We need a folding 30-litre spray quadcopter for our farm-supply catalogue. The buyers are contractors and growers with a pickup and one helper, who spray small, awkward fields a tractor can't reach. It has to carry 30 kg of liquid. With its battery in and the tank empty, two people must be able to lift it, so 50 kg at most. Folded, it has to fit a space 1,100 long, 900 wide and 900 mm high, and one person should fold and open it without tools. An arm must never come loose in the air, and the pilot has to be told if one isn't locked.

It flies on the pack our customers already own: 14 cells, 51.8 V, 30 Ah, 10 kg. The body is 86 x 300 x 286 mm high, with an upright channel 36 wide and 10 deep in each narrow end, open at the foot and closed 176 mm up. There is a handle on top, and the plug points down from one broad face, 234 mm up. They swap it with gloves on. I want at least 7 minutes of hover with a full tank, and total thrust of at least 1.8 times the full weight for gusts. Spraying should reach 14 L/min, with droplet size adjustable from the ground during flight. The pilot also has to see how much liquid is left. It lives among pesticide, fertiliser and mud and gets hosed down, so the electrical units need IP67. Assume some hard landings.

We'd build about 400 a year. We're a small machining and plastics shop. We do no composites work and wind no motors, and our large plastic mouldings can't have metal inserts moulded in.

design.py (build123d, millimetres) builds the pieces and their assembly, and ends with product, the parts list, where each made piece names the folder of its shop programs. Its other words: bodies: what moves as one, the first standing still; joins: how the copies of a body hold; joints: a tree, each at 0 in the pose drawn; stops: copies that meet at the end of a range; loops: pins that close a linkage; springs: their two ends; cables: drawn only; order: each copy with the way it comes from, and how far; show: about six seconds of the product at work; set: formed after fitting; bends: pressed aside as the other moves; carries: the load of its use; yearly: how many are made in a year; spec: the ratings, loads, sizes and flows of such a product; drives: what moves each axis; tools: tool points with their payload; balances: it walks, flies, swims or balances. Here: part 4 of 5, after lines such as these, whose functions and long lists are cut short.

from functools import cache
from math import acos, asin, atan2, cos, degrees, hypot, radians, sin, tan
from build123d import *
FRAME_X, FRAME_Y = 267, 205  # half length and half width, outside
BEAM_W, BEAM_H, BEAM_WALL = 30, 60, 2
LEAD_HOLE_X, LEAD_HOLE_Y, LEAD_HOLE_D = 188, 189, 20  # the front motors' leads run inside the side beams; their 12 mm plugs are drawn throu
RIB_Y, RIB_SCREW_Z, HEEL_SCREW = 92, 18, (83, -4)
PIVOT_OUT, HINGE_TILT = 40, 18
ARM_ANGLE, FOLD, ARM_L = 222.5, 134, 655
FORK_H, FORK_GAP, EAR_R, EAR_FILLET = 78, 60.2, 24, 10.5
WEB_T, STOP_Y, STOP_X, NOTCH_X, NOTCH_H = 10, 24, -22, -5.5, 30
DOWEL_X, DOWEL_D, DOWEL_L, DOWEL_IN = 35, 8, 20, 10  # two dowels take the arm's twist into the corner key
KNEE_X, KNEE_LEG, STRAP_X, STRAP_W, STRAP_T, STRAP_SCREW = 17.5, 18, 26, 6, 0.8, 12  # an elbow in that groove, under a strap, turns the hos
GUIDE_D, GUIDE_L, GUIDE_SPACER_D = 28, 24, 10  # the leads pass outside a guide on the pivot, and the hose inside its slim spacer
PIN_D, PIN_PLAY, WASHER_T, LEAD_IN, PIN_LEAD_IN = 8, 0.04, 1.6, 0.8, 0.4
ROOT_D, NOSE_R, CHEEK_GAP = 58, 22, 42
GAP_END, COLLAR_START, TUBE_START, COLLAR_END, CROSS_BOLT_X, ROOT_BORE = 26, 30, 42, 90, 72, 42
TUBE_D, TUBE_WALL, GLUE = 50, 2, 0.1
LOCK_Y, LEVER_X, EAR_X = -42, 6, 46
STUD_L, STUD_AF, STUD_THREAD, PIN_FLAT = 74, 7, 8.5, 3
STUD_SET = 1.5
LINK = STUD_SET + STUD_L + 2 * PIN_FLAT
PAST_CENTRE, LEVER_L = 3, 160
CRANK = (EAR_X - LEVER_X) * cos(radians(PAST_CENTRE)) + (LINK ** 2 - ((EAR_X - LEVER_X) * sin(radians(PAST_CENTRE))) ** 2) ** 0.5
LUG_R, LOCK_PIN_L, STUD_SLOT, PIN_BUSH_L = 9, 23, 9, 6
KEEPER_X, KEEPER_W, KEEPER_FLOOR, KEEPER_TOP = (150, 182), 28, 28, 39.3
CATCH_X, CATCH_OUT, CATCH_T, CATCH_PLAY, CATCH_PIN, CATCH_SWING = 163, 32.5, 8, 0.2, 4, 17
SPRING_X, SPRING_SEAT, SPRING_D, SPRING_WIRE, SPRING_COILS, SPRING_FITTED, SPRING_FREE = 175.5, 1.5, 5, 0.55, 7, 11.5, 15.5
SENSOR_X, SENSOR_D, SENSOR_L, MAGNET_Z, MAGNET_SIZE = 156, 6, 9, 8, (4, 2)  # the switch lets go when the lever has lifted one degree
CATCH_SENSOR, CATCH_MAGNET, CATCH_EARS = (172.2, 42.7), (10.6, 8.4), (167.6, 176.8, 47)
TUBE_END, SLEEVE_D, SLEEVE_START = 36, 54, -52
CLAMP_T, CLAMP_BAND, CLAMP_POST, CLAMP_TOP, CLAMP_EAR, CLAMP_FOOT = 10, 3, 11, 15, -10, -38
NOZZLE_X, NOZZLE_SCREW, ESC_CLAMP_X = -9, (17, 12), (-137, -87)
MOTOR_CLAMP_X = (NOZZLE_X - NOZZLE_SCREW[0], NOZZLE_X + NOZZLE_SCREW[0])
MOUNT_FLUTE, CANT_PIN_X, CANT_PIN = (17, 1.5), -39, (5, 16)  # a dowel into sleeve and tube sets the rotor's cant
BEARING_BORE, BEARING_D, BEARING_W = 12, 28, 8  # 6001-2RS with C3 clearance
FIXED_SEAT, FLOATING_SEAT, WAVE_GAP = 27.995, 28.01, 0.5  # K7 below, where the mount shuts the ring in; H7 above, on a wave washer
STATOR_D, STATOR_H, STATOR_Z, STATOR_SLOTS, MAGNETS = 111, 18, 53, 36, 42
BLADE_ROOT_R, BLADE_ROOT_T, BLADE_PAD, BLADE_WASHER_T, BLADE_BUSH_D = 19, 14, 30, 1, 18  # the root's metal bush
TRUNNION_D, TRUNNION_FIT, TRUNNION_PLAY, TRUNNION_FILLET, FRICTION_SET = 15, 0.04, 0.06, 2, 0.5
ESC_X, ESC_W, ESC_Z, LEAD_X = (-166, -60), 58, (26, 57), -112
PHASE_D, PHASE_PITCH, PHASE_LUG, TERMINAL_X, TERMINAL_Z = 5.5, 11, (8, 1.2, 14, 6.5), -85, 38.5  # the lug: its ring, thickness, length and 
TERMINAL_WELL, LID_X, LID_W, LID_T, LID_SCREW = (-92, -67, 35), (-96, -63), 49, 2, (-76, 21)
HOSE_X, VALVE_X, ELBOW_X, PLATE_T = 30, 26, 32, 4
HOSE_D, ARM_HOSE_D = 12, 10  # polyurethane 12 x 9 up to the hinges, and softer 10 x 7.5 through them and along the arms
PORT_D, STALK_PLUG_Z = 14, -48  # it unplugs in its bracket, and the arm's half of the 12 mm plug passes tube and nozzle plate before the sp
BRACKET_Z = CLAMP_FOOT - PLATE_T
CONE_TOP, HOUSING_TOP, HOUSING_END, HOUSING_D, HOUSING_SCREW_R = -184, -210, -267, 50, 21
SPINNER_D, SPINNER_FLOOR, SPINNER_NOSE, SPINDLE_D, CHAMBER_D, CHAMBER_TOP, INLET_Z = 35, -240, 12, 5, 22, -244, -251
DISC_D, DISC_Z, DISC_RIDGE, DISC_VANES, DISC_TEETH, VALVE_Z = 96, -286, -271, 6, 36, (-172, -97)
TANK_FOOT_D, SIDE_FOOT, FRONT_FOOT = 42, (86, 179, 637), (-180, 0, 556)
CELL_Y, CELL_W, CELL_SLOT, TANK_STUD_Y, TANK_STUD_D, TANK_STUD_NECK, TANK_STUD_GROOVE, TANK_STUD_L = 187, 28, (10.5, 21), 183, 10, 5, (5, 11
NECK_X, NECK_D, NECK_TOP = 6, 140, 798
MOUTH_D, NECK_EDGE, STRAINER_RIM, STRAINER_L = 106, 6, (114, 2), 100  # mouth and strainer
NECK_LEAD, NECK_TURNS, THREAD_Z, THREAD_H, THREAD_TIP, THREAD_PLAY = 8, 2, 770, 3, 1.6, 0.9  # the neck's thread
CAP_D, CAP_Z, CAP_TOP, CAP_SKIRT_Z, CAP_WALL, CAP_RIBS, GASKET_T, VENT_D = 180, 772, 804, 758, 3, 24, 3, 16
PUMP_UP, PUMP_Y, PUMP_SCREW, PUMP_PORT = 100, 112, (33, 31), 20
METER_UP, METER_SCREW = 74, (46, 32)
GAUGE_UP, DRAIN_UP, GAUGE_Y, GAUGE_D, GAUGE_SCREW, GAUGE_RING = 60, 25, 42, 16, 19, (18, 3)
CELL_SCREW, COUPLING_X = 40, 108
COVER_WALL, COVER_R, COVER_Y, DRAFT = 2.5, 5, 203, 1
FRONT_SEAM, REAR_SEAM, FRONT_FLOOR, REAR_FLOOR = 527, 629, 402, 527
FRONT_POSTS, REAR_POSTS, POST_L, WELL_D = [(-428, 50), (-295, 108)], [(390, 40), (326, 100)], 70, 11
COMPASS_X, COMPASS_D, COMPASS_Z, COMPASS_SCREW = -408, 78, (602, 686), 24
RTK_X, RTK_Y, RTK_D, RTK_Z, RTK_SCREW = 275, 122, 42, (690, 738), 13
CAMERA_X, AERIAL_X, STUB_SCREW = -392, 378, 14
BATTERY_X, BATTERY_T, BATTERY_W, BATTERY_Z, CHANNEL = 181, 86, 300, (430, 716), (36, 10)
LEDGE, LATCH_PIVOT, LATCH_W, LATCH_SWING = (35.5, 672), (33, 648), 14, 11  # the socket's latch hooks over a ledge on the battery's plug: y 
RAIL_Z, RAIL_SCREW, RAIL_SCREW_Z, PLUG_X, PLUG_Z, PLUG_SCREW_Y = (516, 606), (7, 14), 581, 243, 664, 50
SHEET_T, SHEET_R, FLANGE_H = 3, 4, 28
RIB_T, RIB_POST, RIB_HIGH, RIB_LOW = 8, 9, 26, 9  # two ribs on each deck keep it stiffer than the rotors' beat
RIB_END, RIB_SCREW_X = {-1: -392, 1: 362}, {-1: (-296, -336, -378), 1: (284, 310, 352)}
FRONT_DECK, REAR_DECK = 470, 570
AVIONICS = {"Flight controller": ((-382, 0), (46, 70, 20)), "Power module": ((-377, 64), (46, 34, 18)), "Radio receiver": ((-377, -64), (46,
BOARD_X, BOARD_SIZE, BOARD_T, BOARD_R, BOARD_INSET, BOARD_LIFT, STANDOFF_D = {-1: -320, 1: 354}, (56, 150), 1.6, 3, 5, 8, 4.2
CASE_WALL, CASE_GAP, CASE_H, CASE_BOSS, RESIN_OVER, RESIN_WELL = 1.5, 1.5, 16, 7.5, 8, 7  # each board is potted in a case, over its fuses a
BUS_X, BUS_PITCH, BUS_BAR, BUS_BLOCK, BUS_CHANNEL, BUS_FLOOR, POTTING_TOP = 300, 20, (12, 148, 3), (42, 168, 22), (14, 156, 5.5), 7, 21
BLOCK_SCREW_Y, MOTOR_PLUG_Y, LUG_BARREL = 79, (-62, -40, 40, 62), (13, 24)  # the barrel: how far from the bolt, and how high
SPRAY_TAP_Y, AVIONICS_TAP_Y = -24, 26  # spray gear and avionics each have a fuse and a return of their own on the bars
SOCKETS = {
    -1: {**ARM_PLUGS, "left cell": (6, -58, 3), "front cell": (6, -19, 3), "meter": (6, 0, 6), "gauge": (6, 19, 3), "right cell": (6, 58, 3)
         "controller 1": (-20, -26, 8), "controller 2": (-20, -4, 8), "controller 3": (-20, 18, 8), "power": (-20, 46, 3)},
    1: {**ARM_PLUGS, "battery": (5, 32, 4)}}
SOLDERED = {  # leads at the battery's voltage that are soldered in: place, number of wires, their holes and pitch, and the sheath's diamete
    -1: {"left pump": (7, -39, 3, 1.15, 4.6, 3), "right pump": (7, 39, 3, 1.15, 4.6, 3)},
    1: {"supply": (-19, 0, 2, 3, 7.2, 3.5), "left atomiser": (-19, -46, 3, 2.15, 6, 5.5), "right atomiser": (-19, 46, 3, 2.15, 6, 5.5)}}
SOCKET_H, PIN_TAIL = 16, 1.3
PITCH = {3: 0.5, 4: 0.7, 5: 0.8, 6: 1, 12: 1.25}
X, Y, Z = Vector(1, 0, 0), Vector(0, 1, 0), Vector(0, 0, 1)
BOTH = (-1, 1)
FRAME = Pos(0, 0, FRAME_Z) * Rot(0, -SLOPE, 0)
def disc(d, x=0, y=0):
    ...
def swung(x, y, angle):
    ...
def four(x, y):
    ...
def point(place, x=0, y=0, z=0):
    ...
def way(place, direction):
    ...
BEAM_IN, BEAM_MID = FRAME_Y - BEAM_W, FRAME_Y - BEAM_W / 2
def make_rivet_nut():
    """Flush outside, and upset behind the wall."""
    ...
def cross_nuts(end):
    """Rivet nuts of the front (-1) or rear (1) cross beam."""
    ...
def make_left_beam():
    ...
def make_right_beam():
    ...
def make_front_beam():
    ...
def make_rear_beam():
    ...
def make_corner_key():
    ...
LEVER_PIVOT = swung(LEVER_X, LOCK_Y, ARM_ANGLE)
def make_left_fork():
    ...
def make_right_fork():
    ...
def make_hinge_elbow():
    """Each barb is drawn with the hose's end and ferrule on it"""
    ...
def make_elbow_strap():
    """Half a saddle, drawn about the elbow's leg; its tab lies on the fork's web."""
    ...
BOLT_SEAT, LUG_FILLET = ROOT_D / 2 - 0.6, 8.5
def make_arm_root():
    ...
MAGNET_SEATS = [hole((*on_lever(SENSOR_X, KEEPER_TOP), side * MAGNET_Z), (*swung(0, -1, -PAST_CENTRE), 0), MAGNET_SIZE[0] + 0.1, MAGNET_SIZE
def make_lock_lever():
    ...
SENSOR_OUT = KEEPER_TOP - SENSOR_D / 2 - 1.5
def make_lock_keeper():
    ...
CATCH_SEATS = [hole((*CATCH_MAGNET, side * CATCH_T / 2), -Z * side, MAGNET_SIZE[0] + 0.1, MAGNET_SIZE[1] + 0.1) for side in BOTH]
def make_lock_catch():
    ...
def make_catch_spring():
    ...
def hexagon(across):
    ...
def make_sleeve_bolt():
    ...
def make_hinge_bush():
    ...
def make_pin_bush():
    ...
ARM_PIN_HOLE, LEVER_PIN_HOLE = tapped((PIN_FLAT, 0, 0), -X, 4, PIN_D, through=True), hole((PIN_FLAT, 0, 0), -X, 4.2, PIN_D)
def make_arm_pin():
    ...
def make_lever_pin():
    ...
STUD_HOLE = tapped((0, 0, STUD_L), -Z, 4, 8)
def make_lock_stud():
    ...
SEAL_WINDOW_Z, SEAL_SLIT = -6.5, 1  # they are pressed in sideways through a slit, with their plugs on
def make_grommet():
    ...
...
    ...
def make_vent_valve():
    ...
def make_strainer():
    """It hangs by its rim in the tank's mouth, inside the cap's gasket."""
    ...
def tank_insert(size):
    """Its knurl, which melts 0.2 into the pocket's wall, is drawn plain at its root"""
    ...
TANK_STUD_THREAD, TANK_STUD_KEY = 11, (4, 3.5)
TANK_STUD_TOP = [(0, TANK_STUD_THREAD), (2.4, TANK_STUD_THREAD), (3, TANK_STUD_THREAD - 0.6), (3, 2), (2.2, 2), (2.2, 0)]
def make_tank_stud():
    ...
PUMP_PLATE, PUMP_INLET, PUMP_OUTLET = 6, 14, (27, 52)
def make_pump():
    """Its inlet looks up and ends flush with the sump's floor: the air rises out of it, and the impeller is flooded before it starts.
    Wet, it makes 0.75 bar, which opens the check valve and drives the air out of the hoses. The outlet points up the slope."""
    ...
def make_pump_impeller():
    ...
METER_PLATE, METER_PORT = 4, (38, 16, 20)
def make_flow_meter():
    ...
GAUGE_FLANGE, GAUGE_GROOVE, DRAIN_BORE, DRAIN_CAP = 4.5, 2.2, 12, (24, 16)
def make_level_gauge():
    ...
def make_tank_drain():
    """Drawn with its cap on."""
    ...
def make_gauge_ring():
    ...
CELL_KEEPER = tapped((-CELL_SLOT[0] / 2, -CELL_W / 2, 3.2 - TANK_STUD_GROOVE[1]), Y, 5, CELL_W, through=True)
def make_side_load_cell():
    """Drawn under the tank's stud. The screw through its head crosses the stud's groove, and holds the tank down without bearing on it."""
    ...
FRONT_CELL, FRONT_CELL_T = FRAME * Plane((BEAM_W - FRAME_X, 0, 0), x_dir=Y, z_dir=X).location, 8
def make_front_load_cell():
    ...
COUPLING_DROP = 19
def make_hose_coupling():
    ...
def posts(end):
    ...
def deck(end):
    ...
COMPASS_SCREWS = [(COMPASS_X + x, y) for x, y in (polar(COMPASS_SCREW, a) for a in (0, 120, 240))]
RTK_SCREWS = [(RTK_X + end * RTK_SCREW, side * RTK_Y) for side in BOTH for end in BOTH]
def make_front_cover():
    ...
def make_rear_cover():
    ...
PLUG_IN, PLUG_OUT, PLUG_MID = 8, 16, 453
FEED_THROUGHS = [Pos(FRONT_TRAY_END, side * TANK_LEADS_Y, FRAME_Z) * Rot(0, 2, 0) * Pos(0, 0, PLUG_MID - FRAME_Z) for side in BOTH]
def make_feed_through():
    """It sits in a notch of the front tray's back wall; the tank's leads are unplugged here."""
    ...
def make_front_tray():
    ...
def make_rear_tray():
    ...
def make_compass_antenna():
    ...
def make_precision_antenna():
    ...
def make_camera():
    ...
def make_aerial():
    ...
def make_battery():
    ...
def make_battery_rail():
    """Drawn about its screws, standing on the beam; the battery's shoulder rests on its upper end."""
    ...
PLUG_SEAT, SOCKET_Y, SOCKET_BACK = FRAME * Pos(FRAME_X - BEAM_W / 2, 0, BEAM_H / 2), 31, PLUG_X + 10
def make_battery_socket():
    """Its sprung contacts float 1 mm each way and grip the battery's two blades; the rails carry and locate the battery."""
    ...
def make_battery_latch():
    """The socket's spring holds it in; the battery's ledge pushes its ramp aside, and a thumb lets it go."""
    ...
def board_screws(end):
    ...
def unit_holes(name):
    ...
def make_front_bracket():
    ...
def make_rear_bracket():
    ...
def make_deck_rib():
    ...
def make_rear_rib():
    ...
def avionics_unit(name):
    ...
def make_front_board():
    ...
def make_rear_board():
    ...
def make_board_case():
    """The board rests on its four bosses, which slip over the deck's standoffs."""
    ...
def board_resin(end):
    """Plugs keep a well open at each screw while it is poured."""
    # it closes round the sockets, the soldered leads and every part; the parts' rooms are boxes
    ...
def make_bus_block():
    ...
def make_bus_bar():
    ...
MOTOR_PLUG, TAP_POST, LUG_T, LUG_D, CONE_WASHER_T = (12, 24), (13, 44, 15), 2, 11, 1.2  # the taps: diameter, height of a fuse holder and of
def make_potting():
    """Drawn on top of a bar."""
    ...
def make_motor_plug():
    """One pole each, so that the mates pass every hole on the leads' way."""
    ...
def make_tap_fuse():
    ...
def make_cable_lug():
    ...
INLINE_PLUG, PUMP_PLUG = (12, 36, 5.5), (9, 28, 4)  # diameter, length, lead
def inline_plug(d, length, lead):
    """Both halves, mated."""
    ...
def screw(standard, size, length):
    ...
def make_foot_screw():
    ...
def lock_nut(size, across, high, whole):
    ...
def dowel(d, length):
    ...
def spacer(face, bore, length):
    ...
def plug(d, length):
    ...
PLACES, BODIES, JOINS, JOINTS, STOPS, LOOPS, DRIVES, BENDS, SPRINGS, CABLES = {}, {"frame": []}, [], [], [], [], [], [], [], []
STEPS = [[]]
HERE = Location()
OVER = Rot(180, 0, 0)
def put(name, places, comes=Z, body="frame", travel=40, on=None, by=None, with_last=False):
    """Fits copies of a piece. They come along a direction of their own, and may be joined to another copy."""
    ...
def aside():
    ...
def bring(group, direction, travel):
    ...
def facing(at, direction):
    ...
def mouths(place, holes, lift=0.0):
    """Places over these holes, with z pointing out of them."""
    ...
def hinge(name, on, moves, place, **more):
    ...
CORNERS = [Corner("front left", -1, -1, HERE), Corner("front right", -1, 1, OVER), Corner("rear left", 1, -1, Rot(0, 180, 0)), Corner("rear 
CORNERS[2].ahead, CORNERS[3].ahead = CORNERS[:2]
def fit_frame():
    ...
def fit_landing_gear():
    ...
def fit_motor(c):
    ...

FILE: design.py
def fit_atomiser(c, bracket):
    arm, spinner = c.body, c.hand + " atomiser"
    aside()
    housing = put("Atomiser housing", c.nozzle, body=arm)
    motor = put("Atomiser motor", c.nozzle, body=arm, travel=90, on=housing, by="glue")
    spindle = put("Atomiser spindle", c.nozzle, body=spinner, with_last=True)
    put("Button screw M3x6", mouths(c.nozzle, [HOUSING_PLUG]), body=arm)
    cap = put("Atomiser cone", c.nozzle, body=arm)
    put("Screw M3x10", [c.nozzle * Pos(x, y, CONE_SEAT) for x, y in HOUSING_SCREWS], body=arm)
    put("Inlet elbow", c.nozzle, X, arm)
    put("Spray disc", c.nozzle, -Z, spinner)
    put("Disc washer", c.nozzle * Pos(0, 0, DISC_FLOOR) * OVER, body=spinner)
    put("Button screw M3x6", c.nozzle * Pos(0, 0, DISC_FLOOR - 0.8) * OVER, body=spinner)
    stalk = put("Atomiser stalk", c.nozzle, body=arm, on=cap, by="glue")
    put("Check valve", c.nozzle, body=arm, travel=140, on=stalk, by="clamp")
    JOINS.append([stalk, bracket, "glue"])
    bring(spinner, way(c.nozzle, -Z), 50)
    hinge(spinner, arm, spinner, c.nozzle * Pos(0, 0, SPINNER_FLOOR))
    DRIVES.append({"joint": spinner, "by": [motor, spindle], "rated": 0.34, "peak": 0.5, "speed": 14000 * 6, "brake": False})


def fit_bushes(place, pin, body, piece):
    """Two flanged ones at the pivot, and two plain ones for the lock's pin."""
    put("Hinge bush", [place * turn * Pos(0, 0, ROOT_D / 2) for turn in (HERE, OVER)], body=body, travel=15, on=piece, by="press")
    put("Pin bush", [place * Pos(*pin) * turn * Pos(0, 0, LOCK_PIN_L / 2) for turn in (HERE, OVER)], body=body, travel=35, on=piece, by="press")


def fit_sleeve_bolt(c, x, y):
    place = c.fork * Pos(x, y) * c.upright
    put("Sleeve bolt", place * Pos(0, 0, FORK_H / 2), travel=90)
    put("Bolt washer", place * OVER * Pos(0, 0, FORK_H / 2))
    put("Button screw M4x6", place * OVER * Pos(0, 0, FORK_H / 2 + 1))


def fit_catch(c, tube):
    """The keeper is slid under the shut lever, which places it, and bonded there."""
    name, place = c.name + " catch", c.arm * Plane((0, 0, 0), x_dir=Z, z_dir=X).location
    pivot, seat = c.arm * Pos(CATCH_X, -CATCH_OUT) * OVER, place * facing((0, KEEPER_FLOOR - SPRING_SEAT, SPRING_X), Y)
    aside()
    keeper = put("Lock keeper", place, body=c.body)
    spring = put("Catch spring", seat, body=c.body)
    aside()
    catch = put("Lock catch", pivot, Y, name)
    put("Lock magnet", mouths(pivot, [CATCH_SEATS[c.hose > 0]], -MAGNET_SIZE[1] - 0.1), body=name, travel=15, on=catch, by="glue")
    bring(name + " hook", way(pivot, Y), 40)
    put("Catch pin", pivot * Pos(0, 0, -KEEPER_W / 2), body=c.body, on=keeper, by="press")
    put("Lock sensor", place * facing((-c.hose * (KEEPER_W / 2 - SENSOR_L), SENSOR_OUT, SENSOR_X), -X * c.hose), body=c.body, on=keeper, by="glue")
    put("Catch sensor", place * facing((-c.hose * (KEEPER_W / 2 - SENSOR_L), *CATCH_SENSOR[::-1]), -X * c.hose), body=c.body, on=keeper, by="glue")
    bring(name, way(c.arm, X), 40)
    JOINS.append([keeper, tube, "glue"])
    hinge(name, c.body, name, pivot * OVER, range=[0, CATCH_SWING])
    STOPS.extend({"joint": name, "at": angle, "between": [catch, keeper]} for angle in (0, CATCH_SWING))
    SPRINGS.append({"copy": spring, "from": [c.body, list(seat.position)], "to": [name, list(point(seat, z=SPRING_FITTED))]})
    return keeper, catch


def lock_angle(fold):
    """The angle between lever and stud grows steadily as the lever opens and the arm folds, so it tells where both stand."""
    ear = swung(EAR_X, LOCK_Y, fold)
    reach = hypot(ear[0] - LEVER_X, ear[1] - LOCK_Y)
    shut = degrees(asin((EAR_X - LEVER_X) * sin(radians(PAST_CENTRE)) / LINK))
    return -round(shut + degrees(acos((CRANK ** 2 + LINK ** 2 - reach ** 2) / (2 * CRANK * LINK))), 3)


FOLDED = lock_angle(FOLD)

def fit_arm(c):
    arm, lever, stud = c.body, c.name + " lever", c.name + " stud"
    aside()
    root = put("Arm root", c.arm, body=arm)
    fit_bushes(c.arm, (EAR_X, LOCK_Y), arm, root)
    tube = put(c.hand.title() + " tube", c.unit, X, arm, 60, root, "glue")
    put("Screw M5x65", c.arm * c.upright * Pos(CROSS_BOLT_X, 0, BOLT_SEAT), body=arm, travel=70)
    put("Lock nut M5", c.arm * c.upright * OVER * Pos(CROSS_BOLT_X, 0, BOLT_SEAT), body=arm)
    sleeve = put("Tube sleeve", c.unit, X, arm, 110, tube, "glue")
    for name, port in zip(("Lead liner", "Hose liner"), TUBE_PORTS if c.end > 0 else []):
        put(name, c.unit * Pos(port["at"]), -Z, arm, 15, sleeve, "glue")
    lamp = put("Lamp", c.unit, X, arm, on=tube, by="glue")
    put("Lamp lens", c.unit, X, arm, on=lamp, by="glue")
    mount = fit_motor(c)
    across = [c.unit * Plane.YZ.offset(x).location for x in (*MOTOR_CLAMP_X, *ESC_CLAMP_X)]
    put("Motor clamp", across[:2], -Y, arm, 60, sleeve, "clamp")
    put("Screw M4x35", [c.unit * Pos(x, side * MOTOR_POST, CLAMP_EAR) * OVER for x in MOTOR_CLAMP_X for side in BOTH], body=arm)
    put("Port grommet", c.unit * Pos(LEAD_X, 0), Z, arm, 15, tube, "snap")
    put("Motor controller", c.unit, Vector(-1, 0, 0.3).normalized(), arm, on=tube, by="clamp")
    put("Controller clamp", across[2:], -Y, arm, 60)
    put("Screw M4x16", [c.unit * Pos(x, side * ESC_POST, ESC_LUG) for x in ESC_CLAMP_X for side in BOTH], body=arm)
    put("Phase lug", [c.unit * Pos(h["at"]) for h in TERMINALS], body=arm, travel=25)
    put("Button screw M4x6", mouths(c.unit, TERMINALS, PHASE_LUG[1]), body=arm, travel=25)
    put("Terminal cover", c.unit, body=arm, travel=20)
    put("Button screw M3x6", mouths(c.unit, LID_HOLES, LID_T), body=arm, travel=15)
    put("Nozzle plate", c.nozzle * Pos(0, 0, BRACKET_Z), -Z, arm)
    if c.end > 0:
        put("Atomiser plug", c.nozzle * Pos(0, 0, STALK_PLUG_Z), -Z, arm)
    below = put("Atomiser bracket", c.nozzle, -Z, arm) if c.end > 0 else put("Blanking plate", c.nozzle * Pos(0, 0, BRACKET_Z - PLATE_T), -Z, arm)
    put("Screw M3x16", [c.nozzle * Pos(x, y, BRACKET_Z - PLATE_T) * OVER for x, y in NOZZLE_SCREWS], body=arm, travel=60)
    if c.end > 0:
        fit_atomiser(c, below)
    crank = c.arm * Pos(LEVER_X, LOCK_Y) * Rot(0, 0, PAST_CENTRE)
    ear = point(c.arm, EAR_X, LOCK_Y)
    link = Plane(ear, x_dir=point(crank, CRANK) - ear, z_dir=way(c.arm, Z)).location
    put("Arm pin", link, body=stud)
    put("Lock stud", link * Plane((PIN_FLAT + STUD_SET, 0, 0), x_dir=Y, z_dir=X).location, body=stud)
    for name, z in (("Lead guide", 0), ("Guide spacer", GUIDE_L)):
        put(name, c.arm * (HERE if c.hose > 0 else OVER) * Pos(0, 0, z + 0.1 - CHEEK_GAP / 2), -X, arm)
    bring(arm, way(c.arm, X), 120)
    fit_sleeve_bolt(c, 0, 0)
    aside()
    handle = put("Lock lever", crank, body=lever)
    fit_bushes(crank, (CRANK, 0), lever, handle)
    put("Lock magnet", mouths(crank, [MAGNET_SEATS[c.hose < 0]], -MAGNET_SIZE[1] - 0.1), body=lever, on=handle, by="glue")
    put("Lever pin", link * Pos(LINK, 0), body=stud)
    bring(lever, way(c.arm, X), 60)
    fit_sleeve_bolt(c, *LEVER_PIVOT)
    put("Screw M4x12", link * facing((LINK + PIN_FLAT, 0, 0), X), body=stud)
    keeper, catch = fit_catch(c, tube)
    # the arm folds from 0 to 134 degrees, as its lock runs from past dead centre to wide open
    c.ready = {**c.stowed, c.name + " catch": CATCH_SWING}
    first = c.ready if c.end < 0 else {**c.ready, **c.ahead.ready, c.ahead.name + " lock": FOLDED}
    hinge(c.name + " fold", "frame", arm, c.arm)
    hinge(lever, "frame", lever, crank)
    hinge(c.name + " lock", lever, stud, crank * Pos(CRANK, 0), range=[FOLDED, 0], holds_by=[catch, handle], after=first)
    STOPS.extend([{"joint": c.name + " lock", "at": 0, "between": [handle, keeper]}, {"joint": c.name + " fold", "at": FOLD, "between": [tube, c.clip]}])
    BENDS.extend([bumper, tube] for bumper in c.bumpers)
    LOOPS.append({"between": [stud, arm], "at": list(ear), "axis": list(way(c.arm, Z))})


BAR_TOPS = {pole: Pos(BUS_X + pole * BUS_PITCH / 2, 0, REAR_DECK + SHEET_T + BUS_FLOOR + BUS_BAR[2]) * Rot(0, 0, 90 - 90 * pole) for pole in BOTH}  # plus in front


def fit_electrics():
    for end, name in ((-1, "Front"), (1, "Rear")):
        z = deck(end)
        aside()
        plate = put(name + " bracket", HERE)
        put("Board standoff", [Pos(x, y, z) for x, y in board_screws(end)], -Z, on=plate, by="press")
        for side in BOTH:
            put("Deck rib" if end < 0 else "Rear rib", Pos(0, side * RIB_Y) * Plane.XZ.location, Vector(0.3 * end, 1, 0).normalized())
            put("Button screw M4x10", [Pos(x, side * RIB_Y, z) * OVER for x in RIB_SCREW_X[end]])
        bring(name.lower() + " bracket", X * end, 60)
        nuts = cross_nuts(end)["bracket"]
        put("Button screw M4x10", mouths(FRAME, nuts[:4], SHEET_T), travel=25)
        put("Button screw M4x20", mouths(FRAME, nuts[4:], SHEET_T + RIB_POST))
        aside()
        case = put("Board case", Pos(BOARD_X[end], 0, z + SHEET_T))
        card = put(name + " board", Pos(BOARD_X[end], 0, z + BOARD_LIFT))
        resin = put(name + " resin", Pos(BOARD_X[end], 0, z + SHEET_T), on=case, by="glue")
        STEPS[-1][-1] = {"put": [resin], "in_place": "poured"}
        JOINS.append([card, resin, "glue"])
        bring(name.lower() + " board", Z, 40)
        put("Button screw M3x6", [Pos(x, y, z + BOARD_LIFT + BOARD_T) for x, y in board_screws(end)])
    for name, ((x, y), _) in AVIONICS.items():
        put(name, Pos(x, y, FRONT_DECK + SHEET_T))
        put("Button screw M3x8", mouths(Pos(x, y, FRONT_DECK), unit_holes(name)))
    block = put("Bus block", Pos(BUS_X, 0, REAR_DECK + SHEET_T))
    put("Button screw M4x12", [Pos(BUS_X, side * BLOCK_SCREW_Y, REAR_DECK) * OVER for side in BOTH])
    for pole, top in BAR_TOPS.items():
        aside()
        bar = put("Bus bar", top * Pos(0, 0, -BUS_BAR[2]))
        put("Motor plug", [top * Pos(0, y) for y in MOTOR_PLUG_Y], on=bar, by="solder")
        for name, y in (("Tap fuse", SPRAY_TAP_Y), ("Avionics fuse", AVIONICS_TAP_Y)):
            put(name if pole < 0 else "Tap terminal", top * Pos(0, y), on=bar, by="solder")
        put("Cable lug", top)
        put("Button screw M5x12", top * Pos(0, 0, -BUS_BAR[2]) * OVER)
        put("Conical washer", top * Pos(0, 0, LUG_T))
        put("Nut M5", top * Pos(0, 0, LUG_T + CONE_WASHER_T))
        bring("plus bar" if pole < 0 else "minus bar", Z, 60)
        resin = put("Potting", top, on=block, by="glue")
        STEPS[-1][-1] = {"put": [resin], "in_place": "poured"}
        JOINS.append([bar, resin, "glue"])


def fit_covers():
    for end, name in ((-1, "Front"), (1, "Rear")):
        x, floor, stub = (CAMERA_X, FRONT_FLOOR, "Camera") if end < 0 else (AERIAL_X, REAR_FLOOR, "Aerial")
        put("Cover post", [Pos(i, j, deck(end) + SHEET_T) for i, j in posts(end)])
        aside()
        shell = put(name + " tray", HERE)
        if end < 0:
            put("Feed-through", FEED_THROUGHS, travel=130, on=shell, by="glue")
        put(stub, Pos(x, 0, floor), -Z)
        put("Screw M3x8", [Pos(x, side * STUB_SCREW, floor + COVER_WALL) for side in BOTH])
        bring(name.lower() + " tray", -Z if end < 0 else Vector(1, 0, -0.35).normalized(), 190)
        put("Screw M4x12", [Pos(i, j, deck(end) - COVER_WALL) * OVER for i, j in posts(end)], travel=80)
        aside()
        put(name + " cover", HERE)
        if end < 0:
            put("Compass antenna", Pos(COMPASS_X, 0, COMPASS_Z[0]))
        else:
            put("Precision antenna", [Pos(RTK_X, side * RTK_Y, RTK_Z[0]) for side in BOTH])
        put("Screw M3x8", [Pos(i, j, (COMPASS_Z if end < 0 else RTK_Z)[0] - COVER_WALL) * OVER for i, j in (COMPASS_SCREWS if end < 0 else RTK_SCREWS)])
        bring(name.lower() + " cover", Z, 130)
        put("Screw M4x12", [Pos(i, j, deck(end) + SHEET_T + POST_L + COVER_WALL) for i, j in posts(end)], travel=90)


def fit_tank():
    aside()
    tank = put("Tank", HERE)
    put("Tank nut", TANK_NUTS, on=tank, by="press")
    put("Foot nut", FOOT_NUTS, on=tank, by="press")
    put("Tank stud", [place * OVER for place in FOOT_NUTS[:2]], -Z)
    for side, place in zip(("left", "right"), PUMPS):
        pump = put("Pump", place)
        impeller = put("Pump impeller", place, body=side + " pump", with_last=True)
        put("Button screw M4x12", [place * Pos(x, y, PUMP_PLATE) for x, y in four(*PUMP_SCREW)])
        hinge(side + " pump", "frame", side + " pump", place * Pos(0, 0, 15))
        DRIVES.append({"joint": side + " pump", "by": [pump, impeller], "rated": 0.05, "peak": 0.08, "speed": 6000 * 6, "brake": False})
    put("Flow meter", METER)
    put("Button screw M4x12", [METER * Pos(x, y, METER_PLATE) for x, y in four(*METER_SCREW)])
    for name, place, travel in (("Level gauge", GAUGE, 250), ("Tank drain", DRAIN, 20)):
        put("Gauge ring", place * Pos(0, 0, GAUGE_GROOVE / 2))
        put(name, place, travel=travel)
        put("Button screw M4x12", [place * Pos(0, side * GAUGE_SCREW, GAUGE_FLANGE) for side in BOTH])
    bring("tank", Z, 320)
    put("Thrust washer", FOOT_NUTS[2] * Pos(0, 0, FRONT_CELL_T))
    put("Screw M6x20", FOOT_NUTS[2] * Pos(0, 0, FRONT_CELL_T + WASHER_T), travel=60)
    x, y, z = CELL_KEEPER["at"]
    put("Screw M5x25", [facing((SIDE_FOOT[0] + x, side * (CELL_Y - y), SIDE_FOOT[2] + z), Y * side) for side in BOTH])
    neck = Pos(NECK_X, 0)
    put("Strainer", neck, travel=110, on=tank, by="rests")
    aside()
    cap = put("Tank cap", neck, body="cap")
    gasket = put("Cap gasket", neck * Pos(0, 0, CAP_IN) * OVER, body="cap", travel=50, on=cap, by="press")
    put("Vent valve", neck, body="cap", on=cap, by="snap")
    bring("cap", Z, NECK_TOP - CAP_SKIRT_Z + GASKET_T + 5)
    STEPS[-1][-1].update(lead=NECK_LEAD, at=[NECK_X, 0, CAP_Z])
    hinge("cap", "frame", "cap", neck * Pos(0, 0, CAP_Z), type="screw", pitch=NECK_LEAD, range=[0, 4 * 360], comes_out=True, holds_by=[gasket, tank])


def fit_battery():
    battery = put("Battery", Pos(BATTERY_X, 0), body="battery", travel=BATTERY_LIFT)
    STEPS[-1][-1]["aside"] = {"Battery latch-1": [0, 4.5, 0]}
    hinge("battery", "frame", "battery", Pos(BATTERY_X, 0, RAIL_SCREW_Z), type="slide", range=[0, BATTERY_LIFT], comes_out=True, holds_by="hand", after={"battery latch": LATCH_SWING})
    STOPS.append({"joint": "battery", "at": 0, "between": [battery, "Battery rail-1"]})


# Plugs in the leads, z along them: a front arm's power pair, by side and pole; the atomisers; the pumps.
POWER_PLUGS = {(side, pole): FRAME * facing((-260, side * (160 + pole * 9), 54), (1, side * 0.7, 0)) for side in BOTH for pole in BOTH}
ATOMISER_PLUGS = {side: facing((328, side * 134, 618), (1, 0, 0)) for side in BOTH}
PUMP_PLUGS = {side: facing((-128, side * 146, 368), (-1, 0, 0.4)) for side in BOTH}
BATTERY_LIFT = 300


def fit_harness():
    put("Inline plug", list(POWER_PLUGS.values()), travel=20)
    put("Atomiser plug", list(ATOMISER_PLUGS.values()), travel=20)
    for side, beam in ((-1, "Left beam-1"), (1, "Right beam-1")):
        put("Grommet", [FRAME * Pos(end * LEAD_HOLE_X, side * LEAD_HOLE_Y, BEAM_H / 2) for end in BOTH], travel=15, on=beam, by="snap")


fit_frame()
fit_landing_gear()
fit_electrics()
for corner in CORNERS:
    fit_arm(corner)
fit_harness()
fit_covers()
fit_tank()
put("Pump plug", list(PUMP_PLUGS.values()), travel=20)
fit_battery()


# ---- Leads and hoses
# Rails: battery 51.8 V (58.8 V full), 180 A in loaded hover and 570 A for seconds at full thrust, through its own switch, fuse and protection, which also stop the drives.
#   socket -> 25 mm2 pair -> potted bus bars -> eight single-pole 150 A plugs -> 10 AWG pairs -> motor controllers (80 A, 200 A peak) -> three 10 AWG leads to each stator.
#   Avionics: bus bars -> 5 A fuse -> 1 mm2 pair -> power module (0.6 A), which gives 12 V 1.5 A straight to the flight controller, and 5 V 2 A, limited by itself,
#     to the front board for the sensors. The controller feeds the receivers, and the radio feeds the camera through a limiter. Nothing else hangs on this fuse.
#   Spray gear: bus bars -> 30 A fuse -> 2.5 mm2 pair -> rear board: 15 A fuses to the two atomiser drives (10 A each), and a 3.15 A fuse to the feed
#     -> front board: 1.25 A fuses to the two pumps (0.6 A each, 1 A peak). Each fuse is twice the next or more.
#   A short draws 2,000 A at most. The ceramic fuses of 5, 15 and 30 A break 10 kA; those of 1.25 and 3.15 A hold it under 1,200 A by their own resistance, and break 1,500 A.
# Signals: each motor controller takes PWM and CAN by a four-core lead, and feeds its lamp. The trunk carries the rear PWM, locks, CAN and 5 V between the boards, on two unlike plugs, neither of which fits a motor's socket.
#   The battery reports voltage, charge, current, cells and heat by CAN, and a divider on the front board watches the spray gear's feed.
#   Lock switches, load cells, flow meter and level gauge come to the flight controller through the front board, by one laced loom whose three tails each reach only their own socket.
#   No brakes, encoders or fans.
# Every lead of an arm unplugs under the cover next to it. No plug on a lead through a tube is over 12 mm across; the trunk's, 12.5 x 12 at most, are drawn through their beam first.
RED, DARK, PALE = "red rubber", "black rubber", "#dcdcdc plastic"


def stop(place, x, y, z, heading=None, body="frame"):
    return body, point(place, x, y, z), heading and way(place, Vector(heading).normalized())


def at(x, y, z, heading=None):
    return stop(HERE, x, y, z, heading)


def back(stops):
    return [(body, spot, heading and -heading) for body, spot, heading in stops[::-1]]


def lead(d, finish, *stops):
    """A cable through these stops; where no heading is given, it bisects the bend."""
    through = []
    for k, (body, spot, heading) in enumerate(stops):
        runs = [(b[1] - a[1]).normalized() for a, b in zip(stops[max(k - 1, 0):k + 1], stops[max(k - 1, 0) + 1:k + 2])]
        through.append([body, [round(v, 1) for v in spot], [round(v, 3) for v in heading or sum(runs, Vector()).normalized()]])
    CABLES.append({"d": d, "finish": finish, "through": through})


def board_plug(end, name):
    """The last two stops of a lead that comes down on a board: straight through its socket, or through the resin."""
    x, y, *_ = {**SOCKETS[end], **SOLDERED[end]}[name]
    return [at(BOARD_X[end] + x, y, deck(end) + BOARD_LIFT + BOARD_T + high, -Z) for high in (SOCKET_H if name in SOCKETS[end] else RESIN_OVER, 0)]


def arched(end, name, toward, r):
    """A lead's last stops: level, and then down on a board."""
    last, toward = board_plug(end, name), Vector(toward).normalized()
    return [at(*(last[0][1] + (Z - toward) * r), toward), *last]


def unit_plug(name, column, row):
    (x, y), (long, wide, high) = AVIONICS[name]
    return at(x + column * long / 4, y + 14 * (row - (int(wide // 16) - 1) / 2), FRONT_DECK + SHEET_T + high - 4, -Z)


def jumper(d, finish, a, b, rise):
    """A loop between two sockets that look up; the first may be a board's."""
    a = a if isinstance(a, list) else [a]
    middle = (a[0][1] + b[1]) / 2
    lead(d, finish, *back(a), at(middle.X, middle.Y, max(a[0][1].Z, b[1].Z) + rise), b)


def through_seal(c, across, high):
    x = (STOP_X + NOTCH_X) / 2 + across
    return [stop(c.fork, x, 22, high, Y), stop(c.fork, x, PIVOT_OUT + 4, high, Y)]


def down_the_arm(c, across, row):
    """In waves along the tube, which pay out the 50 mm that folding takes; then past cross bolt and guide, and through the seal."""
    high = c.hose * (SEAL_WINDOW_Z + row * 3.2)
    waves = [stop(c.arm, 150 + 46 * k, across - 11.5 * (-1) ** k, high, -X, c.body) for k in range(7, -1, -1)]
    return [*waves, stop(c.arm, COLLAR_START + 2, across - 12.5, high * 0.8, (-1, -0.25, 0), c.body), stop(c.fork, across - 18.5, 6, high * 0.9, (0.35, 1, 0)), *through_seal(c, across, high)]


def through_plug(place, length, body="frame"):
    return [stop(place, 0, 0, end * length / 2, Z, body) for end in BOTH]


def trunk(end, side):
    """The trunk's last stop: it comes in over a board's middle, and parts into two tails."""
    near, far = (arched(end, name, -Y * side, 24) for name in ("trunk signals", "trunk"))
    lead(3, DARK, *near)
    lead(3, DARK, near[0], *far)
    return near[:1]


def from_controller(c, name, toward=-1, r=18):
    """Straight down through the grommet, and then along the tube."""
    x, y, _ = PORT_LEADS[name]
    low = TUBE_D / 2 - LEAD_PORT["depth"] + 1
    return [stop(c.unit, LEAD_X + x, y, ESC_Z[0], -Z, c.body), stop(c.unit, LEAD_X + x, y, low, -Z, c.body), stop(c.unit, LEAD_X + x + toward * r, y, low - r, X * toward, c.body)]


def through_beam(side, across, high):
    """Aft through a side beam, in at the top under the front cover and out under the rear one."""
    y, inside, top = side * (LEAD_HOLE_Y + across), side * (BEAM_MID + across), BEAM_H / 2
    return [stop(FRAME, -FRAME_X + 12, side * (BEAM_MID - 30 + across), top + 16 + high / 2), stop(FRAME, -LEAD_HOLE_X - 21, y, top + 19 + high, X), stop(FRAME, -LEAD_HOLE_X + high, y, top - 1, -Z), stop(FRAME, -LEAD_HOLE_X + 26, inside, high + 3, X),
            stop(FRAME, LEAD_HOLE_X - 26, inside, high + 3, X), stop(FRAME, LEAD_HOLE_X - high, y, top - 1, Z), stop(FRAME, LEAD_HOLE_X + 21, y - side * 3, top + 19 + high, X), stop(FRAME, FRAME_X - 4, side * (BEAM_MID - 26 + across), top + 14 + high / 2)]


def wire_arm(c):
    side, hand, top = c.side, c.hand, BAR_TOPS[-1].position.Z + MOTOR_PLUG[1] - 4
    for pole, finish in ((-1, RED), (1, DARK)):
        start = [*from_controller(c, pole * c.sense), *down_the_arm(c, pole * 2.8, -1)]
        x, y = BUS_X + pole * BUS_PITCH / 2, side * MOTOR_PLUG_Y[2 if c.end < 0 else 3]
        ends = [at(x, y + side * 22, top + (44 if c.end < 0 else 26), -Y * side), at(x, y, top, -Z)]
        if c.end < 0:
            lead(5.5, finish, *start, stop(FRAME, -296, side * (146 + pole * 9), 26, (0, -0.5 * side, 1)), *through_plug(POWER_PLUGS[side, pole], INLINE_PLUG[1]), *through_beam(side, pole * 3, 2.5)[1:], at(x - 8, side * 120, top + 44), *ends)
        else:
            lead(5.5, finish, *start, at(x - 10, side * 150, 606), *ends)
    inside = [at(-287, side * 140, 506), at(-285, side * 106, 514)] if c.end < 0 else [at(288, side * 150, 596), at(332, side * 118, 598), at(358, side * 84, 604)]
    lead(5, DARK, *from_controller(c, "signal", r=16), *down_the_arm(c, -2.8, 1), *inside, *arched(c.end, hand + " motor", (c.end * 0.4, -side, 0), 17))
    for y in PHASE_Y:
        lead(PHASE_D, DARK, stop(c.unit, -44.5, y, STATOR_Z - 3.5, (-0.7, 0, -1), c.body), *[stop(c.unit, x, y, PHASE_Z, -X, c.body) for x in (ESC_X[1], TERMINAL_X + PHASE_LUG[2])])
    lead(2.5, DARK, *from_controller(c, "lamp", 1), *[stop(c.unit, x, -14 * c.sense, 0, X, c.body) for x in (-40, TUBE_END - 5)])
    # the lock switch's lead lies along the tube behind the lever, and has a loop to spare at the hinge
    outside = [(SENSOR_X, -SENSOR_OUT, KEEPER_W / 2, Z), (SENSOR_X - 12, -26, 23, (-1, 0.7, 0)), (118, -21, 18, -X), (COLLAR_END, -27, 16.5, -X), (40, -29.5, 17, -X), (17, -34, 17, -X), (17, -33, 1, X), (17, -30, 17, -X)]
    inside = [at(-290, side * 146, 500), at(-288.5, side * 106, 508)] if c.end < 0 else [at(284, side * 156, 592), at(340, side * 120, 590), at(364, side * 92, 598)]
    lead(2.5, DARK, *[stop(c.arm, x, y, -c.hose * z, (i, j, -c.hose * k), c.body) for x, y, z, (i, j, k) in outside], *through_seal(c, 0, c.hose * SEAL_WINDOW_Z),
         *inside, *arched(c.end, hand + " lock", (c.end * 0.3, -side, 0), 12))
    # the catch's switch is wired in series with the lever's, so that one lead reports both
    link = [(CATCH_SENSOR[0], -CATCH_SENSOR[1], KEEPER_W / 2, Z), (165, -39.4, KEEPER_W / 2 + 8, (-0.91, 0.42, 0)), (SENSOR_X + 1.7, -SENSOR_OUT - 1.2, KEEPER_W / 2, -Z)]
    lead(1.6, DARK, *[stop(c.arm, x, y, -c.hose * z, (i, j, -c.hose * k), c.body) for x, y, z, (i, j, k) in link])
    if c.end < 0:
        return
    spare = [stop(c.nozzle, x, 0, z, Z, c.body) for x, z in ((0, HOUSING_TOP - 2), (6, -180), (-6, -140), (6, -100))]
    lead(5.5, DARK, *spare, *through_plug(c.nozzle * Pos(0, 0, STALK_PLUG_Z), INLINE_PLUG[1], c.body), stop(c.nozzle, 0, 0, -22, Z, c.body), stop(c.nozzle, -18, 0, -4, -X, c.body), stop(c.unit, LEAD_X - 10, -7 * c.sense, -10, -X, c.body),
         *down_the_arm(c, 2.8, 1), at(276, side * 160, 602), *through_plug(ATOMISER_PLUGS[side], INLINE_PLUG[1]), at(368, side * 108, 618, -Y * side), *arched(1, hand + " atomiser", (-0.6, -side, 0), 22))
    pump, coupling = PUMPS[side > 0], FRAME * Pos(COUPLING_X + 14, side * BEAM_MID, -BEAM_H / 2 - COUPLING_DROP)
    long, y, z = METER_PORT
    lead(HOSE_D, PALE, stop(pump, PUMP_OUTLET[0], 0, PUMP_OUTLET[1], X), at(27, side * 64, 403, (-0.2, -side, 0.25)), stop(METER, -long, -side * y, z, X))
    lead(HOSE_D, PALE, stop(METER, long, -side * y, z, X), stop(METER, long + 34, -side * (y + 38), z, -Y * side), stop(coupling, 0, -side * 22, 0, Y * side))
    # The hose lies in the fork's groove up to the elbow. From there the soft one passes inside the pivot: it bends 48 degrees one way when the arm is open,
    # and 87 the other way when it is folded, both at a radius of 30. Folding does not pull on it, but feeds 20 mm into its waves in the tube.
    lead(HOSE_D, PALE, stop(coupling, 0, side * 22, 0, Y * side), stop(c.groove, 109, -36, c.hose * 14, (-1, 0.23, -0.7 * c.hose)), stop(c.groove, KNEE_X + KNEE_LEG, 0, 0, -X))
    waves = [stop(c.arm, 150 + 80 * k, -9 * (-1) ** k, c.hose * 11, X, c.body) for k in range(6)]
    lead(ARM_HOSE_D, PALE, stop(c.groove, KNEE_X, -KNEE_LEG, 0, -Y), stop(c.arm, 3, 10.6, c.hose * 10.5, X, c.body), stop(c.arm, CROSS_BOLT_X - 8, -9, c.hose * 10, X, c.body), *waves,
         stop(c.nozzle, HOSE_X - 34, 0, 10, X, c.body), stop(c.nozzle, HOSE_X, 0, -24, -Z, c.body), stop(c.nozzle, HOSE_X, 0, BRACKET_Z - 20, -Z, c.body), stop(c.nozzle, VALVE_X, 0, VALVE_Z[1], -Z, c.body))
    lead(ARM_HOSE_D, PALE, stop(c.nozzle, VALVE_X, 0, VALVE_Z[0], -Z, c.body), stop(c.nozzle, ELBOW_X, 0, CONE_SEAT - 3, -Z, c.body), stop(c.nozzle, ELBOW_X, 0, ELBOW_TOP, -Z, c.body))


def from_tank(side, across, high, name):
    """Lays the lead from a feed-through round the deck's edge to the board, and gives the stop at its plug outside."""
    place, y, z = FEED_THROUGHS[side > 0], side * across * 6, high * 4.2
    lead(3, DARK, stop(place, -PLUG_IN, y, z, -X), at(-274 + across * 3, side * 122, 460 + high * 2), at(-279 + across * 4, side * 126, 500 + high * 3, (0, -0.5 * side, 1)), *arched(-1, name, (-0.35, -side, 0), 25 + high * 2))
    return stop(place, PLUG_OUT, y, z, -X)

def wire_body():
    for pole, finish in ((-1, RED), (1, DARK)):
        lead(9, finish, at(SOCKET_BACK, pole * LUG_BARREL[0], 644, X), stop(BAR_TOPS[pole], 0, *LUG_BARREL, -Z))
        tap, own = (stop(BAR_TOPS[pole], 0, y, TAP_POST[1 if pole < 0 else 2], Z) for y in (SPRAY_TAP_Y, AVIONICS_TAP_Y))
        last = board_plug(1, "supply")[1][1] - Y * pole * SOLDERED[1]["supply"][4] / 2
        lead(3.5, finish, tap, at((tap[1].X + last.X) / 2, (tap[1].Y + last.Y) / 2, tap[1].Z + 18), at(*(last + Z * RESIN_OVER), -Z), at(*last, -Z))
        last = unit_plug("Power module", 1, 1)[1] + Y * pole * 1.2
        lead(2.2, finish, own, at(300 + pole * 2, own[1].Y + 26, 664, Y), at(298 + pole * 2, 100, 668, Y), *back(through_beam(1, 5.3 + pole, 1.5 * pole - 2)), at(-316, 138 + pole * 1.5, 532),
             at(last.X + 8, last.Y + 18, last.Z + 26), at(*last, -Z))
    lead(3, DARK, at(SOCKET_BACK, 0, 650, X), at(310, 0, 654), *arched(1, "battery", (1, 0.6, 0), 22))
    for side, hand in ((-1, "left"), (1, "right")):
        front, rear = (arched(-1, "feed", (-0.3, -side, 0), 34), arched(1, "feed", (0.4, -side, 0), 22)) if side < 0 else (trunk(-1, side), trunk(1, side))
        lead(5, DARK, *back(front), at(-282, side * 110, 536), *through_beam(side, 0, -2.5), at(292, side * 100, 660), at(338, side * 79, 637), *rear)
        last = unit_plug("Positioning receiver", 1, 2 + (side - 1) // 2 * 1)
        lead(3, DARK, at(RTK_X, side * RTK_Y, RTK_Z[0], -Z), at(RTK_X, side * (RTK_Y + 6), RTK_Z[0] - 26), *back(through_beam(side, -5, -2.5)), at(-320, side * 132, 540), at(last[1].X + 22, last[1].Y + side * 12, last[1].Z + 32), last)
        pump = PUMPS[side > 0]
        lead(4, DARK, stop(pump, -37, 0, 20, -X), *through_plug(PUMP_PLUGS[side], PUMP_PLUG[1]), at(-168, side * 150, 408, (-0.2, 0, 1)), at(-184, side * 130, 450), from_tank(side, side, -1, hand + " pump"))
        lead(3, DARK, at(SIDE_FOOT[0] - 17, side * CELL_Y, SIDE_FOOT[2] - 34, -X), at(SIDE_FOOT[0] - 36, side * (BEAM_MID - 4), SIDE_FOOT[2] - 35), stop(FRAME, 22, side * (BEAM_MID - 8), BEAM_H / 2 + 4, -X), stop(FRAME, -120, side * (BEAM_MID - 8), BEAM_H / 2 + 4, -X),
             stop(FRAME, -165, side * 162, BEAM_H / 2 - 8), at(-198, side * 128, 480), from_tank(side, 1, 1, hand + " cell"))
    lead(3, DARK, at(-205, 16, 508, Y), at(-205, 60, 480), from_tank(1, -1, 1, "front cell"))
    lead(4, DARK, stop(METER, -32, 0, 14, -X), stop(PUMPS[0], 30, -PUMP_Y + 20, 5, -X), at(-136, -24, 364, -X), at(-168, -40, 398, (-0.2, 0, 1)), at(-184, -70, 446), from_tank(-1, 1, -1, "meter"))
    lead(3, DARK, stop(GAUGE, 0, 0, 7, Z), at(-88, 70, 368), at(-130, 78, 360, -X), at(-168, 72, 396, (-0.2, 0, 1)), at(-184, 76, 446), from_tank(1, -1, -1, "gauge"))
    lead(3, DARK, at(CAMERA_X, 0, FRONT_FLOOR, Z), at(CAMERA_X + 8, -24, 436), at(-350, -104, 458), at(-348, -118, 482, Z), at(-370, -96, 514), unit_plug("Radio receiver", -1, 0))
    last = unit_plug("Radio receiver", 1, 0)
    lead(3, DARK, at(AERIAL_X, 0, REAR_FLOOR, Z), at(AERIAL_X - 16, -22, 552), at(306, -112, 558), at(292, -128, 584, Z), at(288, -140, 630), *back(through_beam(-1, 5, -2.5)), at(-322, -140, 534), at(last[1].X + 8, last[1].Y - 18, last[1].Z + 26), last)
    last = unit_plug("Flight controller", -1, 1)
    lead(4, DARK, at(COMPASS_X, 0, COMPASS_Z[0], -Z), at(COMPASS_X, 0, COMPASS_Z[0] - 40, -Z), last)
    for row in range(3):
        jumper(4, DARK, board_plug(-1, f"controller {row + 1}"), unit_plug("Flight controller", 1, row), 14)
    jumper(3, DARK, board_plug(-1, "power"), unit_plug("Power module", 1, 0), 13)
    jumper(4, DARK, unit_plug("Power module", -1, 0), unit_plug("Flight controller", 1, 3), 22)
    jumper(3, DARK, unit_plug("Radio receiver", -1, 1), unit_plug("Flight controller", -1, 0), 18)
    jumper(3, DARK, unit_plug("Positioning receiver", -1, 3), unit_plug("Flight controller", -1, 3), 20)


for corner in CORNERS:
    wire_arm(corner)
wire_body()


def copies(name, shape):
    return [place * shape for place in PLACES[name]]


if __name__ == "__main__":
    assembly = Compound(children=[
        *copies("Left beam", make_left_beam()),  # Left beam
        *copies("Right beam", make_right_beam()),  # Right beam
        *copies("Front beam", make_front_beam()),  # Front beam
        *copies("Rear beam", make_rear_beam()),  # Rear beam
        *copies("Corner key", make_corner_key()),  # Corner key
        *copies("Left fork", make_left_fork()),  # Left fork
        *copies("Right fork", make_right_fork()),  # Right fork
        *copies("Arm root", make_arm_root()),  # Arm root
        *copies("Lock lever", make_lock_lever()),  # Lock lever
        *copies("Sleeve bolt", make_sleeve_bolt()),  # Sleeve bolt
        *copies("Arm pin", make_arm_pin()),  # Arm pin
        *copies("Lever pin", make_lever_pin()),  # Lever pin
        *copies("Lock stud", make_lock_stud()),  # Lock stud
        *copies("Lock keeper", make_lock_keeper()),  # Lock keeper
        *copies("Lock catch", make_lock_catch()),  # Lock catch
        *copies("Catch spring", make_catch_spring()),  # Catch spring
        *copies("Cable seal", make_cable_seal()),  # Cable seal
        *copies("Arm clip", make_arm_clip()),  # Arm clip
        *copies("Skid", make_skid()),  # Skid
        *copies("Front socket", make_front_socket()),  # Front socket
        *copies("Rear socket", make_rear_socket()),  # Rear socket
        *copies("Tee half", make_tee_half()),  # Tee half
        *copies("Crossbar", make_crossbar()),  # Crossbar
        *copies("Foot", make_foot()),  # Foot
        *copies("Tube sleeve", make_tube_sleeve()),  # Tube sleeve
        *copies("Motor clamp", make_motor_clamp()),  # Motor clamp
        *copies("Controller clamp", make_controller_clamp()),  # Controller clamp
        *copies("Nozzle plate", make_nozzle_plate()),  # Nozzle plate
        *copies("Blanking plate", make_blanking_plate()),  # Blanking plate
        *copies("Motor mount", make_motor_mount()),  # Motor mount
        *copies("Motor base", make_motor_base()),  # Motor base
        *copies("Motor bell", make_motor_bell()),  # Motor bell
        *copies("Bearing spacer", make_bearing_spacer()),  # Bearing spacer
        *copies("Motor shaft", make_motor_shaft()),  # Motor shaft
        *copies("Blade hub", make_blade_hub()),  # Blade hub
        *copies("Hub plate", make_hub_plate()),  # Hub plate
        *copies("Anticlockwise blade", make_anticlockwise_blade()),  # Anticlockwise blade
        *copies("Clockwise blade", make_clockwise_blade()),  # Clockwise blade
        *copies("Blade bush", make_blade_bush()),  # Blade bush
        *copies("Atomiser bracket", make_atomiser_bracket()),  # Atomiser bracket
        *copies("Atomiser stalk", make_atomiser_stalk()),  # Atomiser stalk
        *copies("Atomiser cone", make_atomiser_cone()),  # Atomiser cone
        *copies("Atomiser housing", make_atomiser_housing()),  # Atomiser housing
        *copies("Spray disc", make_spray_disc()),  # Spray disc
        *copies("Tank", make_tank()),  # Tank
        *copies("Tank cap", make_tank_cap()),  # Tank cap
        *copies("Tank stud", make_tank_stud()),  # Tank stud
        *copies("Front cover", make_front_cover()),  # Front cover
        *copies("Rear cover", make_rear_cover()),  # Rear cover
        *copies("Front tray", make_front_tray()),  # Front tray
        *copies("Rear tray", make_rear_tray()),  # Rear tray
        *copies("Battery rail", make_battery_rail()),  # Battery rail
        *copies("Front bracket", make_front_bracket()),  # Front bracket
        *copies("Rear bracket", make_rear_bracket()),  # Rear bracket
        *copies("Deck rib", make_deck_rib()),  # Deck rib
        *copies("Rear rib", make_rear_rib()),  # Rear rib
        *copies("Board case", make_board_case()),  # Board case
        *copies("Front board", make_front_board()),  # Front board
        *copies("Rear board", make_rear_board()),  # Rear board
        *copies("Bus block", make_bus_block()),  # Bus block
        *copies("Bus bar", make_bus_bar()),  # Bus bar
        *copies("Left tube", make_left_tube()),  # Left tube
        *copies("Right tube", make_right_tube()),  # Right tube
        *copies("Stator", make_stator()),  # Stator
        *copies("Magnet ring", make_magnet_ring()),  # Magnet ring
        *copies("Bearing outer ring", make_bearing_outer_ring()),  # Bearing outer ring
        *copies("Bearing inner ring", make_bearing_inner_ring()),  # Bearing inner ring
        *copies("Wave washer", washer(22, BEARING_D - 0.4, WAVE_GAP)),  # Wave washer
        *copies("Motor controller", make_motor_controller()),  # Motor controller
        *copies("Terminal cover", make_terminal_cover()),  # Terminal cover
        *copies("Phase lug", make_phase_lug()),  # Phase lug
        *copies("Lamp", make_lamp()),  # Lamp
        *copies("Lamp lens", make_lamp_lens()),  # Lamp lens
        *copies("Atomiser motor", make_atomiser_motor()),  # Atomiser motor
        *copies("Atomiser spindle", make_atomiser_spindle()),  # Atomiser spindle
        *copies("Check valve", make_check_valve()),  # Check valve
        *copies("Inlet elbow", make_inlet_elbow()),  # Inlet elbow
        *copies("Pump", make_pump()),  # Pump
        *copies("Pump impeller", make_pump_impeller()),  # Pump impeller
        *copies("Flow meter", make_flow_meter()),  # Flow meter
        *copies("Level gauge", make_level_gauge()),  # Level gauge
        *copies("Tank drain", make_tank_drain()),  # Tank drain
        *copies("Gauge ring", make_gauge_ring()),  # Gauge ring
        *copies("Side load cell", make_side_load_cell()),  # Side load cell
        *copies("Front load cell", make_front_load_cell()),  # Front load cell
        *copies("Hose coupling", make_hose_coupling()),  # Hose coupling
        *copies("Lead liner", liner(TUBE_PORTS[0], 5.5)),  # Lead liner
        *copies("Hose liner", liner(TUBE_PORTS[1], ARM_HOSE_D)),  # Hose liner
        *copies("Port grommet", make_port_grommet()),  # Port grommet
        *copies("Feed-through", make_feed_through()),  # Feed-through
        *copies("Grommet", make_grommet()),  # Grommet
        *copies("Clip bumper", make_clip_bumper()),  # Clip bumper
        *copies("Vent valve", make_vent_valve()),  # Vent valve
        *copies("Strainer", make_strainer()),  # Strainer
        *copies("Cap gasket", washer(STRAINER_RIM[0] + 2, 2 * CAP_BORE + 0.4, GASKET_T + 1.1)),  # Cap gasket
        *copies("Tank nut", tank_insert(4)),  # Tank nut
        *copies("Foot nut", tank_insert(6)),  # Foot nut
        *copies("Compass antenna", make_compass_antenna()),  # Compass antenna
        *copies("Precision antenna", make_precision_antenna()),  # Precision antenna
        *copies("Camera", make_camera()),  # Camera
        *copies("Aerial", make_aerial()),  # Aerial
        *copies("Battery", make_battery()),  # Battery
        *copies("Battery socket", make_battery_socket()),  # Battery socket
        *copies("Battery latch", make_battery_latch()),  # Battery latch
        *copies("Motor plug", make_motor_plug()),  # Motor plug
        *copies("Cable lug", make_cable_lug()),  # Cable lug
        *copies("Tap fuse", make_tap_fuse()),  # Tap fuse
        *copies("Avionics fuse", make_tap_fuse()),  # Avionics fuse
        *copies("Tap terminal", plug(TAP_POST[0], TAP_POST[2])),  # Tap terminal
        *copies("Front resin", board_resin(-1)),  # Front resin
        *copies("Rear resin", board_resin(1)),  # Rear resin
        *copies("Potting", make_potting()),  # Potting
        *copies("Inline plug", inline_plug(*INLINE_PLUG)),  # Inline plug
        *copies("Atomiser plug", inline_plug(*INLINE_PLUG)),  # Atomiser plug
        *copies("Pump plug", inline_plug(*PUMP_PLUG)),  # Pump plug
        *copies("Flight controller", avionics_unit("Flight controller")),  # Flight controller
        *copies("Power module", avionics_unit("Power module")),  # Power module
        *copies("Radio receiver", avionics_unit("Radio receiver")),  # Radio receiver
        *copies("Positioning receiver", avionics_unit("Positioning receiver")),  # Positioning receiver
        *copies("Lock sensor", plug(SENSOR_D, SENSOR_L)),  # Lock sensor
        *copies("Catch sensor", plug(SENSOR_D, SENSOR_L)),  # Catch sensor
        *copies("Lock magnet", plug(*MAGNET_SIZE)),  # Lock magnet
        *copies("Rivet nut", make_rivet_nut()),  # Rivet nut
        *copies("Cover post", spacer(hexagon(7), 4, POST_L)),  # Cover post
        *copies("Board standoff", spacer(disc(STANDOFF_D), 3, BOARD_LIFT)),  # Board standoff
        *copies("Hinge bush", make_hinge_bush()),  # Hinge bush
        *copies("Pin bush", make_pin_bush()),  # Pin bush
        *copies("Lead guide", washer(PIN_D + 0.2, GUIDE_D, GUIDE_L)),  # Lead guide
        *copies("Guide spacer", washer(PIN_D + 0.2, GUIDE_SPACER_D, CHEEK_GAP - GUIDE_L - 0.2)),  # Guide spacer
        *copies("Hinge elbow", make_hinge_elbow()),  # Hinge elbow
        *copies("Elbow strap", make_elbow_strap()),  # Elbow strap
        *copies("Fork dowel", dowel(DOWEL_D, DOWEL_L)),  # Fork dowel
        *copies("Cant dowel", dowel(*CANT_PIN)),  # Cant dowel
        *copies("Catch pin", dowel(CATCH_PIN, KEEPER_W)),  # Catch pin
        *copies("Bolt washer", washer(4.3, 12, 1)),  # Bolt washer
        *copies("Conical washer", washer(5.3, LUG_D, CONE_WASHER_T)),  # Conical washer
        *copies("Blade washer", washer(TRUNNION_D + 0.3, 30, BLADE_WASHER_T)),  # Blade washer
        *copies("Root washer", washer(TRUNNION_D + 2 * TRUNNION_FILLET, 30, BLADE_WASHER_T)),  # Root washer
        *copies("Thrust washer", washer(6.4, 18, WASHER_T)),  # Thrust washer
        *copies("Disc washer", washer(3.2, 9, 0.8)),  # Disc washer
        *copies("Foot screw", make_foot_screw()),  # Foot screw
        *copies("Lock nut M4", lock_nut(4, 7, 3.2, 5)),  # Lock nut M4
        *copies("Lock nut M5", lock_nut(5, 8, 4.7, 6.2)),  # Lock nut M5
        *copies("Nut M5", spacer(hexagon(8), 5, 4.7)),  # Nut M5
        *copies("Button screw M3x6", screw("ISO7380", 3, 6)),  # Button screw M3x6
        *copies("Button screw M3x8", screw("ISO7380", 3, 8)),  # Button screw M3x8
        *copies("Button screw M4x6", screw("ISO7380", 4, 6)),  # Button screw M4x6
        *copies("Button screw M4x10", screw("ISO7380", 4, 10)),  # Button screw M4x10
        *copies("Button screw M4x12", screw("ISO7380", 4, 12)),  # Button screw M4x12
        *copies("Button screw M4x20", screw("ISO7380", 4, 20)),  # Button screw M4x20
        *copies("Button screw M4x35", screw("ISO7380", 4, 35)),  # Button screw M4x35
        *copies("Button screw M5x12", screw("ISO7380", 5, 12)),  # Button screw M5x12
        *copies("Button screw M6x12", screw("ISO7380", 6, 12)),  # Button screw M6x12
        *copies("Button screw M6x25", screw("ISO7380", 6, 25)),  # Button screw M6x25
        *copies("Screw M3x8", screw("ISO4762", 3, 8)),  # Screw M3x8
        *copies("Screw M3x10", screw("ISO4762", 3, 10)),  # Screw M3x10
        *copies("Screw M3x16", screw("ISO4762", 3, 16)),  # Screw M3x16
        *copies("Screw M4x12", screw("ISO4762", 4, 12)),  # Screw M4x12
        *copies("Screw M4x14", screw("ISO4762", 4, 14)),  # Screw M4x14
        *copies("Screw M4x16", screw("ISO4762", 4, 16)),  # Screw M4x16
        *copies("Screw M4x25", screw("ISO4762", 4, 25)),  # Screw M4x25
        *copies("Screw M4x35", screw("ISO4762", 4, 35)),  # Screw M4x35
        *copies("Screw M5x12", screw("ISO4762", 5, 12)),  # Screw M5x12
        *copies("Screw M5x25", screw("ISO4762", 5, 25)),  # Screw M5x25
        *copies("Screw M5x65", screw("ISO4762", 5, 65)),  # Screw M5x65
        *copies("Screw M6x12", screw("ISO4762", 6, 12)),  # Screw M6x12
        *copies("Screw M6x20", screw("ISO4762", 6, 20)),  # Screw M6x20
        *copies("Screw M6x70", screw("ISO4762", 6, 70)),  # Screw M6x70
    ])

BLACK, NYLON, RUBBER, GREY, STEEL = "black anodised", "#19191b plastic", "black rubber", "#858b93 plastic", "stainless steel"
CARBON_TUBE = "roll-wrapped carbon tube 50 x 46, cut and drilled"
MOTOR = "frameless outrunner motor 11118, 92 rpm/V, 51.8 V 2600 W, 7350 W peak, with fully encapsulated IP67 stator"
BLADE = "folding propeller blade 43 x 14, carbon-filled nylon with a moulded-in bronze bush, balanced in pairs"
SOCKET = "sealed battery socket with floating contacts, CAN pins and sprung latch, 300 A, 600 A for seconds"
SPINNER = "sealed brushless atomiser motor with driver, 51.8 V 500 W"
PUMP = "brushless pump motor with impeller, volute, driver and flange seal, 51.8 V 30 W, 8 L/min"


def thread(size, start, end, male=False):
    return {"male": male, "d": size, "pitch": PITCH[size], "from": list(start), "to": list(end)}


def threads(holes):
    return [thread(h["tap"], h["at"], h["at"] + h["along"] * h["tap_depth"]) for h in holes if "tap" in h]


THREADS = {"Lock stud": [thread(4, (0, 0, -1.5), (0, 0, -STUD_THREAD), True), *threads([STUD_HOLE])], "Arm pin": threads([ARM_PIN_HOLE]),
           "Tank stud": [thread(6, (0, 0, TANK_STUD_TOP[3][1]), (0, 0, TANK_STUD_THREAD), True)]}


def made(name, material, finish):
    return {name: {"folder": name.lower().replace(" ", "_"), "material": material, "finish": finish, **({"threads": THREADS[name]} if name in THREADS else {})}}
